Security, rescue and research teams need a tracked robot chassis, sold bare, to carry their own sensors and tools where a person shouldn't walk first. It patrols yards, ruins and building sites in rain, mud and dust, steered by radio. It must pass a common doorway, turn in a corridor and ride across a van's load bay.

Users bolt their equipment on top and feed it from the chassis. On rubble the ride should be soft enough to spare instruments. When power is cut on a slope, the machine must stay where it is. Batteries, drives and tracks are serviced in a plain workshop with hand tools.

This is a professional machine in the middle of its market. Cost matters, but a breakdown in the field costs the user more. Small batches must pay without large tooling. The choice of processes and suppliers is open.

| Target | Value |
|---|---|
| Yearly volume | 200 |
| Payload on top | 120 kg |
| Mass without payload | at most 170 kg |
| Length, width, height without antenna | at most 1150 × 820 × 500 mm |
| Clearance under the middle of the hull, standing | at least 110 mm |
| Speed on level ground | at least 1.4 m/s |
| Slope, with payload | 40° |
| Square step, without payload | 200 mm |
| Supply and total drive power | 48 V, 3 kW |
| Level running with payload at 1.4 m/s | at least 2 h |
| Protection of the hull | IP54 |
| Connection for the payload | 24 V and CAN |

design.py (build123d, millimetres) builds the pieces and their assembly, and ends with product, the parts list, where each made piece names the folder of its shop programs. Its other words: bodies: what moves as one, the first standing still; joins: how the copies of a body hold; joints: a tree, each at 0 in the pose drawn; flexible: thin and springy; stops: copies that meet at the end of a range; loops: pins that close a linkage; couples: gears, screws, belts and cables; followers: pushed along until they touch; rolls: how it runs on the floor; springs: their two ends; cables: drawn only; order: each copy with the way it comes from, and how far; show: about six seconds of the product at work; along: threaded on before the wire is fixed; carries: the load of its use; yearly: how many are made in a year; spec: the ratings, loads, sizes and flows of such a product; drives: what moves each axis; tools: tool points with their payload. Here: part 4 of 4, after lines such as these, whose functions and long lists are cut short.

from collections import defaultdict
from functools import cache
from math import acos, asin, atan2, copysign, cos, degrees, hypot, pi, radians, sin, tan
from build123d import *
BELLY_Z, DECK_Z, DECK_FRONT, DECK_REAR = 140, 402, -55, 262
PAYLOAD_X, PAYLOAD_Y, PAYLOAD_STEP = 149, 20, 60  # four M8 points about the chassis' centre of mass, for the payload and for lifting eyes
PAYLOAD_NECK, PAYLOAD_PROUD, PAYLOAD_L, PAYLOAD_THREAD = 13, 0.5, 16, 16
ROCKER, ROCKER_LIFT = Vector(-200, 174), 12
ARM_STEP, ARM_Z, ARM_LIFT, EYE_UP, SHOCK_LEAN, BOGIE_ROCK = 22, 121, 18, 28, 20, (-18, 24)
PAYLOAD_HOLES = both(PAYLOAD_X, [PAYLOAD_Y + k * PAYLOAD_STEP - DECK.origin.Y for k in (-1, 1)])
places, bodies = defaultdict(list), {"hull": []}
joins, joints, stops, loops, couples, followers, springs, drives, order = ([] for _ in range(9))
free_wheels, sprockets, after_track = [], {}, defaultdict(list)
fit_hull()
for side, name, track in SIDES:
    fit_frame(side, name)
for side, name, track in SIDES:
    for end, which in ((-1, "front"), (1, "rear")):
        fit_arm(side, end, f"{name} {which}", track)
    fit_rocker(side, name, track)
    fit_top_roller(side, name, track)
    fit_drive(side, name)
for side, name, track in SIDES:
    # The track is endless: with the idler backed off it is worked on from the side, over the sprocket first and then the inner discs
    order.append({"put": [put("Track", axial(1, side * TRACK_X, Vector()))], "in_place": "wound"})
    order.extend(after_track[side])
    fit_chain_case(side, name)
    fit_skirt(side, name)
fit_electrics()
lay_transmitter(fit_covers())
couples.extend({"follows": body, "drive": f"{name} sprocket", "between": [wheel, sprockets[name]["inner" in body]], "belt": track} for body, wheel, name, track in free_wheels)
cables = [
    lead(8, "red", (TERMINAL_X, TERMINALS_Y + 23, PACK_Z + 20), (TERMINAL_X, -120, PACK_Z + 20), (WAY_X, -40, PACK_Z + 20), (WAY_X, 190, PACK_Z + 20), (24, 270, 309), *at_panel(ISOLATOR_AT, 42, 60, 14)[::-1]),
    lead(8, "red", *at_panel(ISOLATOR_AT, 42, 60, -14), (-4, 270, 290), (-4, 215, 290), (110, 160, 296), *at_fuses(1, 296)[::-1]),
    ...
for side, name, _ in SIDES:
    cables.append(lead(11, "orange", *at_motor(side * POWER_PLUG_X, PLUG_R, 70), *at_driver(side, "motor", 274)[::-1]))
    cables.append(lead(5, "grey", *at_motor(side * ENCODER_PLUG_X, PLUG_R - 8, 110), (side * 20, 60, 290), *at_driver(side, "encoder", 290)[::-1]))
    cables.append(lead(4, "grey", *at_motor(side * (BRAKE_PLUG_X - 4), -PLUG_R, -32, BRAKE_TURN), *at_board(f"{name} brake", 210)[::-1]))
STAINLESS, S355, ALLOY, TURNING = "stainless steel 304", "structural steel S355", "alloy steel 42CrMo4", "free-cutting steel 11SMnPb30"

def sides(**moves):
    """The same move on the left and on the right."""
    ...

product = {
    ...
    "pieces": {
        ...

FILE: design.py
        "Handle seal": {"bought": "bonded seal M4, 4.1 x 7.2 x 1, stainless ring with NBR lip", "finish": "stainless steel", "grams": 0.2},
        "Gasket spacer": {"bought": "spacer sleeve 5.3 x 10 x 3", "finish": "stainless steel", "material": STAINLESS, "grams": 1.3},
        "Stud spacer": {"bought": "spacer sleeve 5.3 x 8 x 3", "finish": "stainless steel", "material": STAINLESS, "grams": 0.7},
        "Handle screw": {"bought": "ISO7380 M4x8", "finish": "stainless steel"},
        "Board screw": {"bought": "ISO7380 M3x6"},
    },
    "bodies": bodies,
    "joins": joins,
    "joints": joints,
    "stops": stops,
    "loops": loops,
    "couples": couples,
    "followers": followers,
    "springs": springs,
    "drives": drives,
    "rolls": {"along": [0, -1, 0], "wheels": [[body, tyre] for body, tyre, _, _ in free_wheels if body.endswith("rear bogie second wheel")], "driven_by": "left rear bogie second wheel"},
    "tools": [{"on": "Payload boss-1", "at": [0, PAYLOAD_Y, DECK_Z + PAYLOAD_PROUD], "payload_kg": 120}],
    # 48 V, 74 A rated, held under the 100 A fuse by the drivers: battery, terminal fuse, isolator, fuse block, contactor in 10 mm2, then each driver in 6 mm2; minus returns over the bus bar.
    #   Each driver feeds its motor (37 A, 75 A peak) through the orange 3 x 6 mm2 cable, and reads Hall sensors and encoder through the grey one.
    # 24 V, 3 A: converter, fed through the block's 5 A fuse in 1.5 mm2. It supplies the control board and the payload socket and, through the stop button,
    #   the board's three switched outputs: contactor coil 0.2 A and two brakes of 0.5 A. Pressing the button drops the contactor and sets the brakes.
    # 5 V, 0.5 A and 3.3 V: made on the board, for the receiver, the microcontroller, the tilt sensor and the CAN transceiver.
    # CAN: payload socket, board (120 ohm), right driver, left driver (120 ohm). Radio: antenna, coaxial lead, receiver, board.
    # Charging, 10 A in 2.5 mm2: socket, diode, the block's 15 A fuse, isolator, terminal fuse, battery. The diode keeps the socket's pins dead.
    "cables": cables,
    "order": order,
    "show": [
        {"move": sides(sprocket=360), "seconds": 1.5},
        {"move": sides(sprocket=480, rocker=0.6 * ROCKER_LIFT), "seconds": 0.7, "steady": True},
        {"move": sides(sprocket=600, rocker=0, front_arm=ARM_LIFT, front_bogie=ARM_LIFT), "seconds": 0.7, "steady": True},
        {"move": sides(sprocket=720, front_arm=0, front_bogie=0, rear_arm=ARM_LIFT, rear_bogie=ARM_LIFT), "seconds": 0.7, "steady": True},
        {"move": sides(sprocket=800, rear_arm=0, rear_bogie=0), "seconds": 0.7},
        {"move": sides(sprocket=0), "seconds": 2},
    ],
    "carries": [{"on": [f"Payload boss-{k + 1}" for k in range(len(PAYLOAD_HOLES))], "newtons": 1180}],
    "spec": {"size": [1010, 720, None], "grams": 135000, "volts": 48, "watts": 3000, "ip": 54, "use": "vehicle, outdoor"},
}
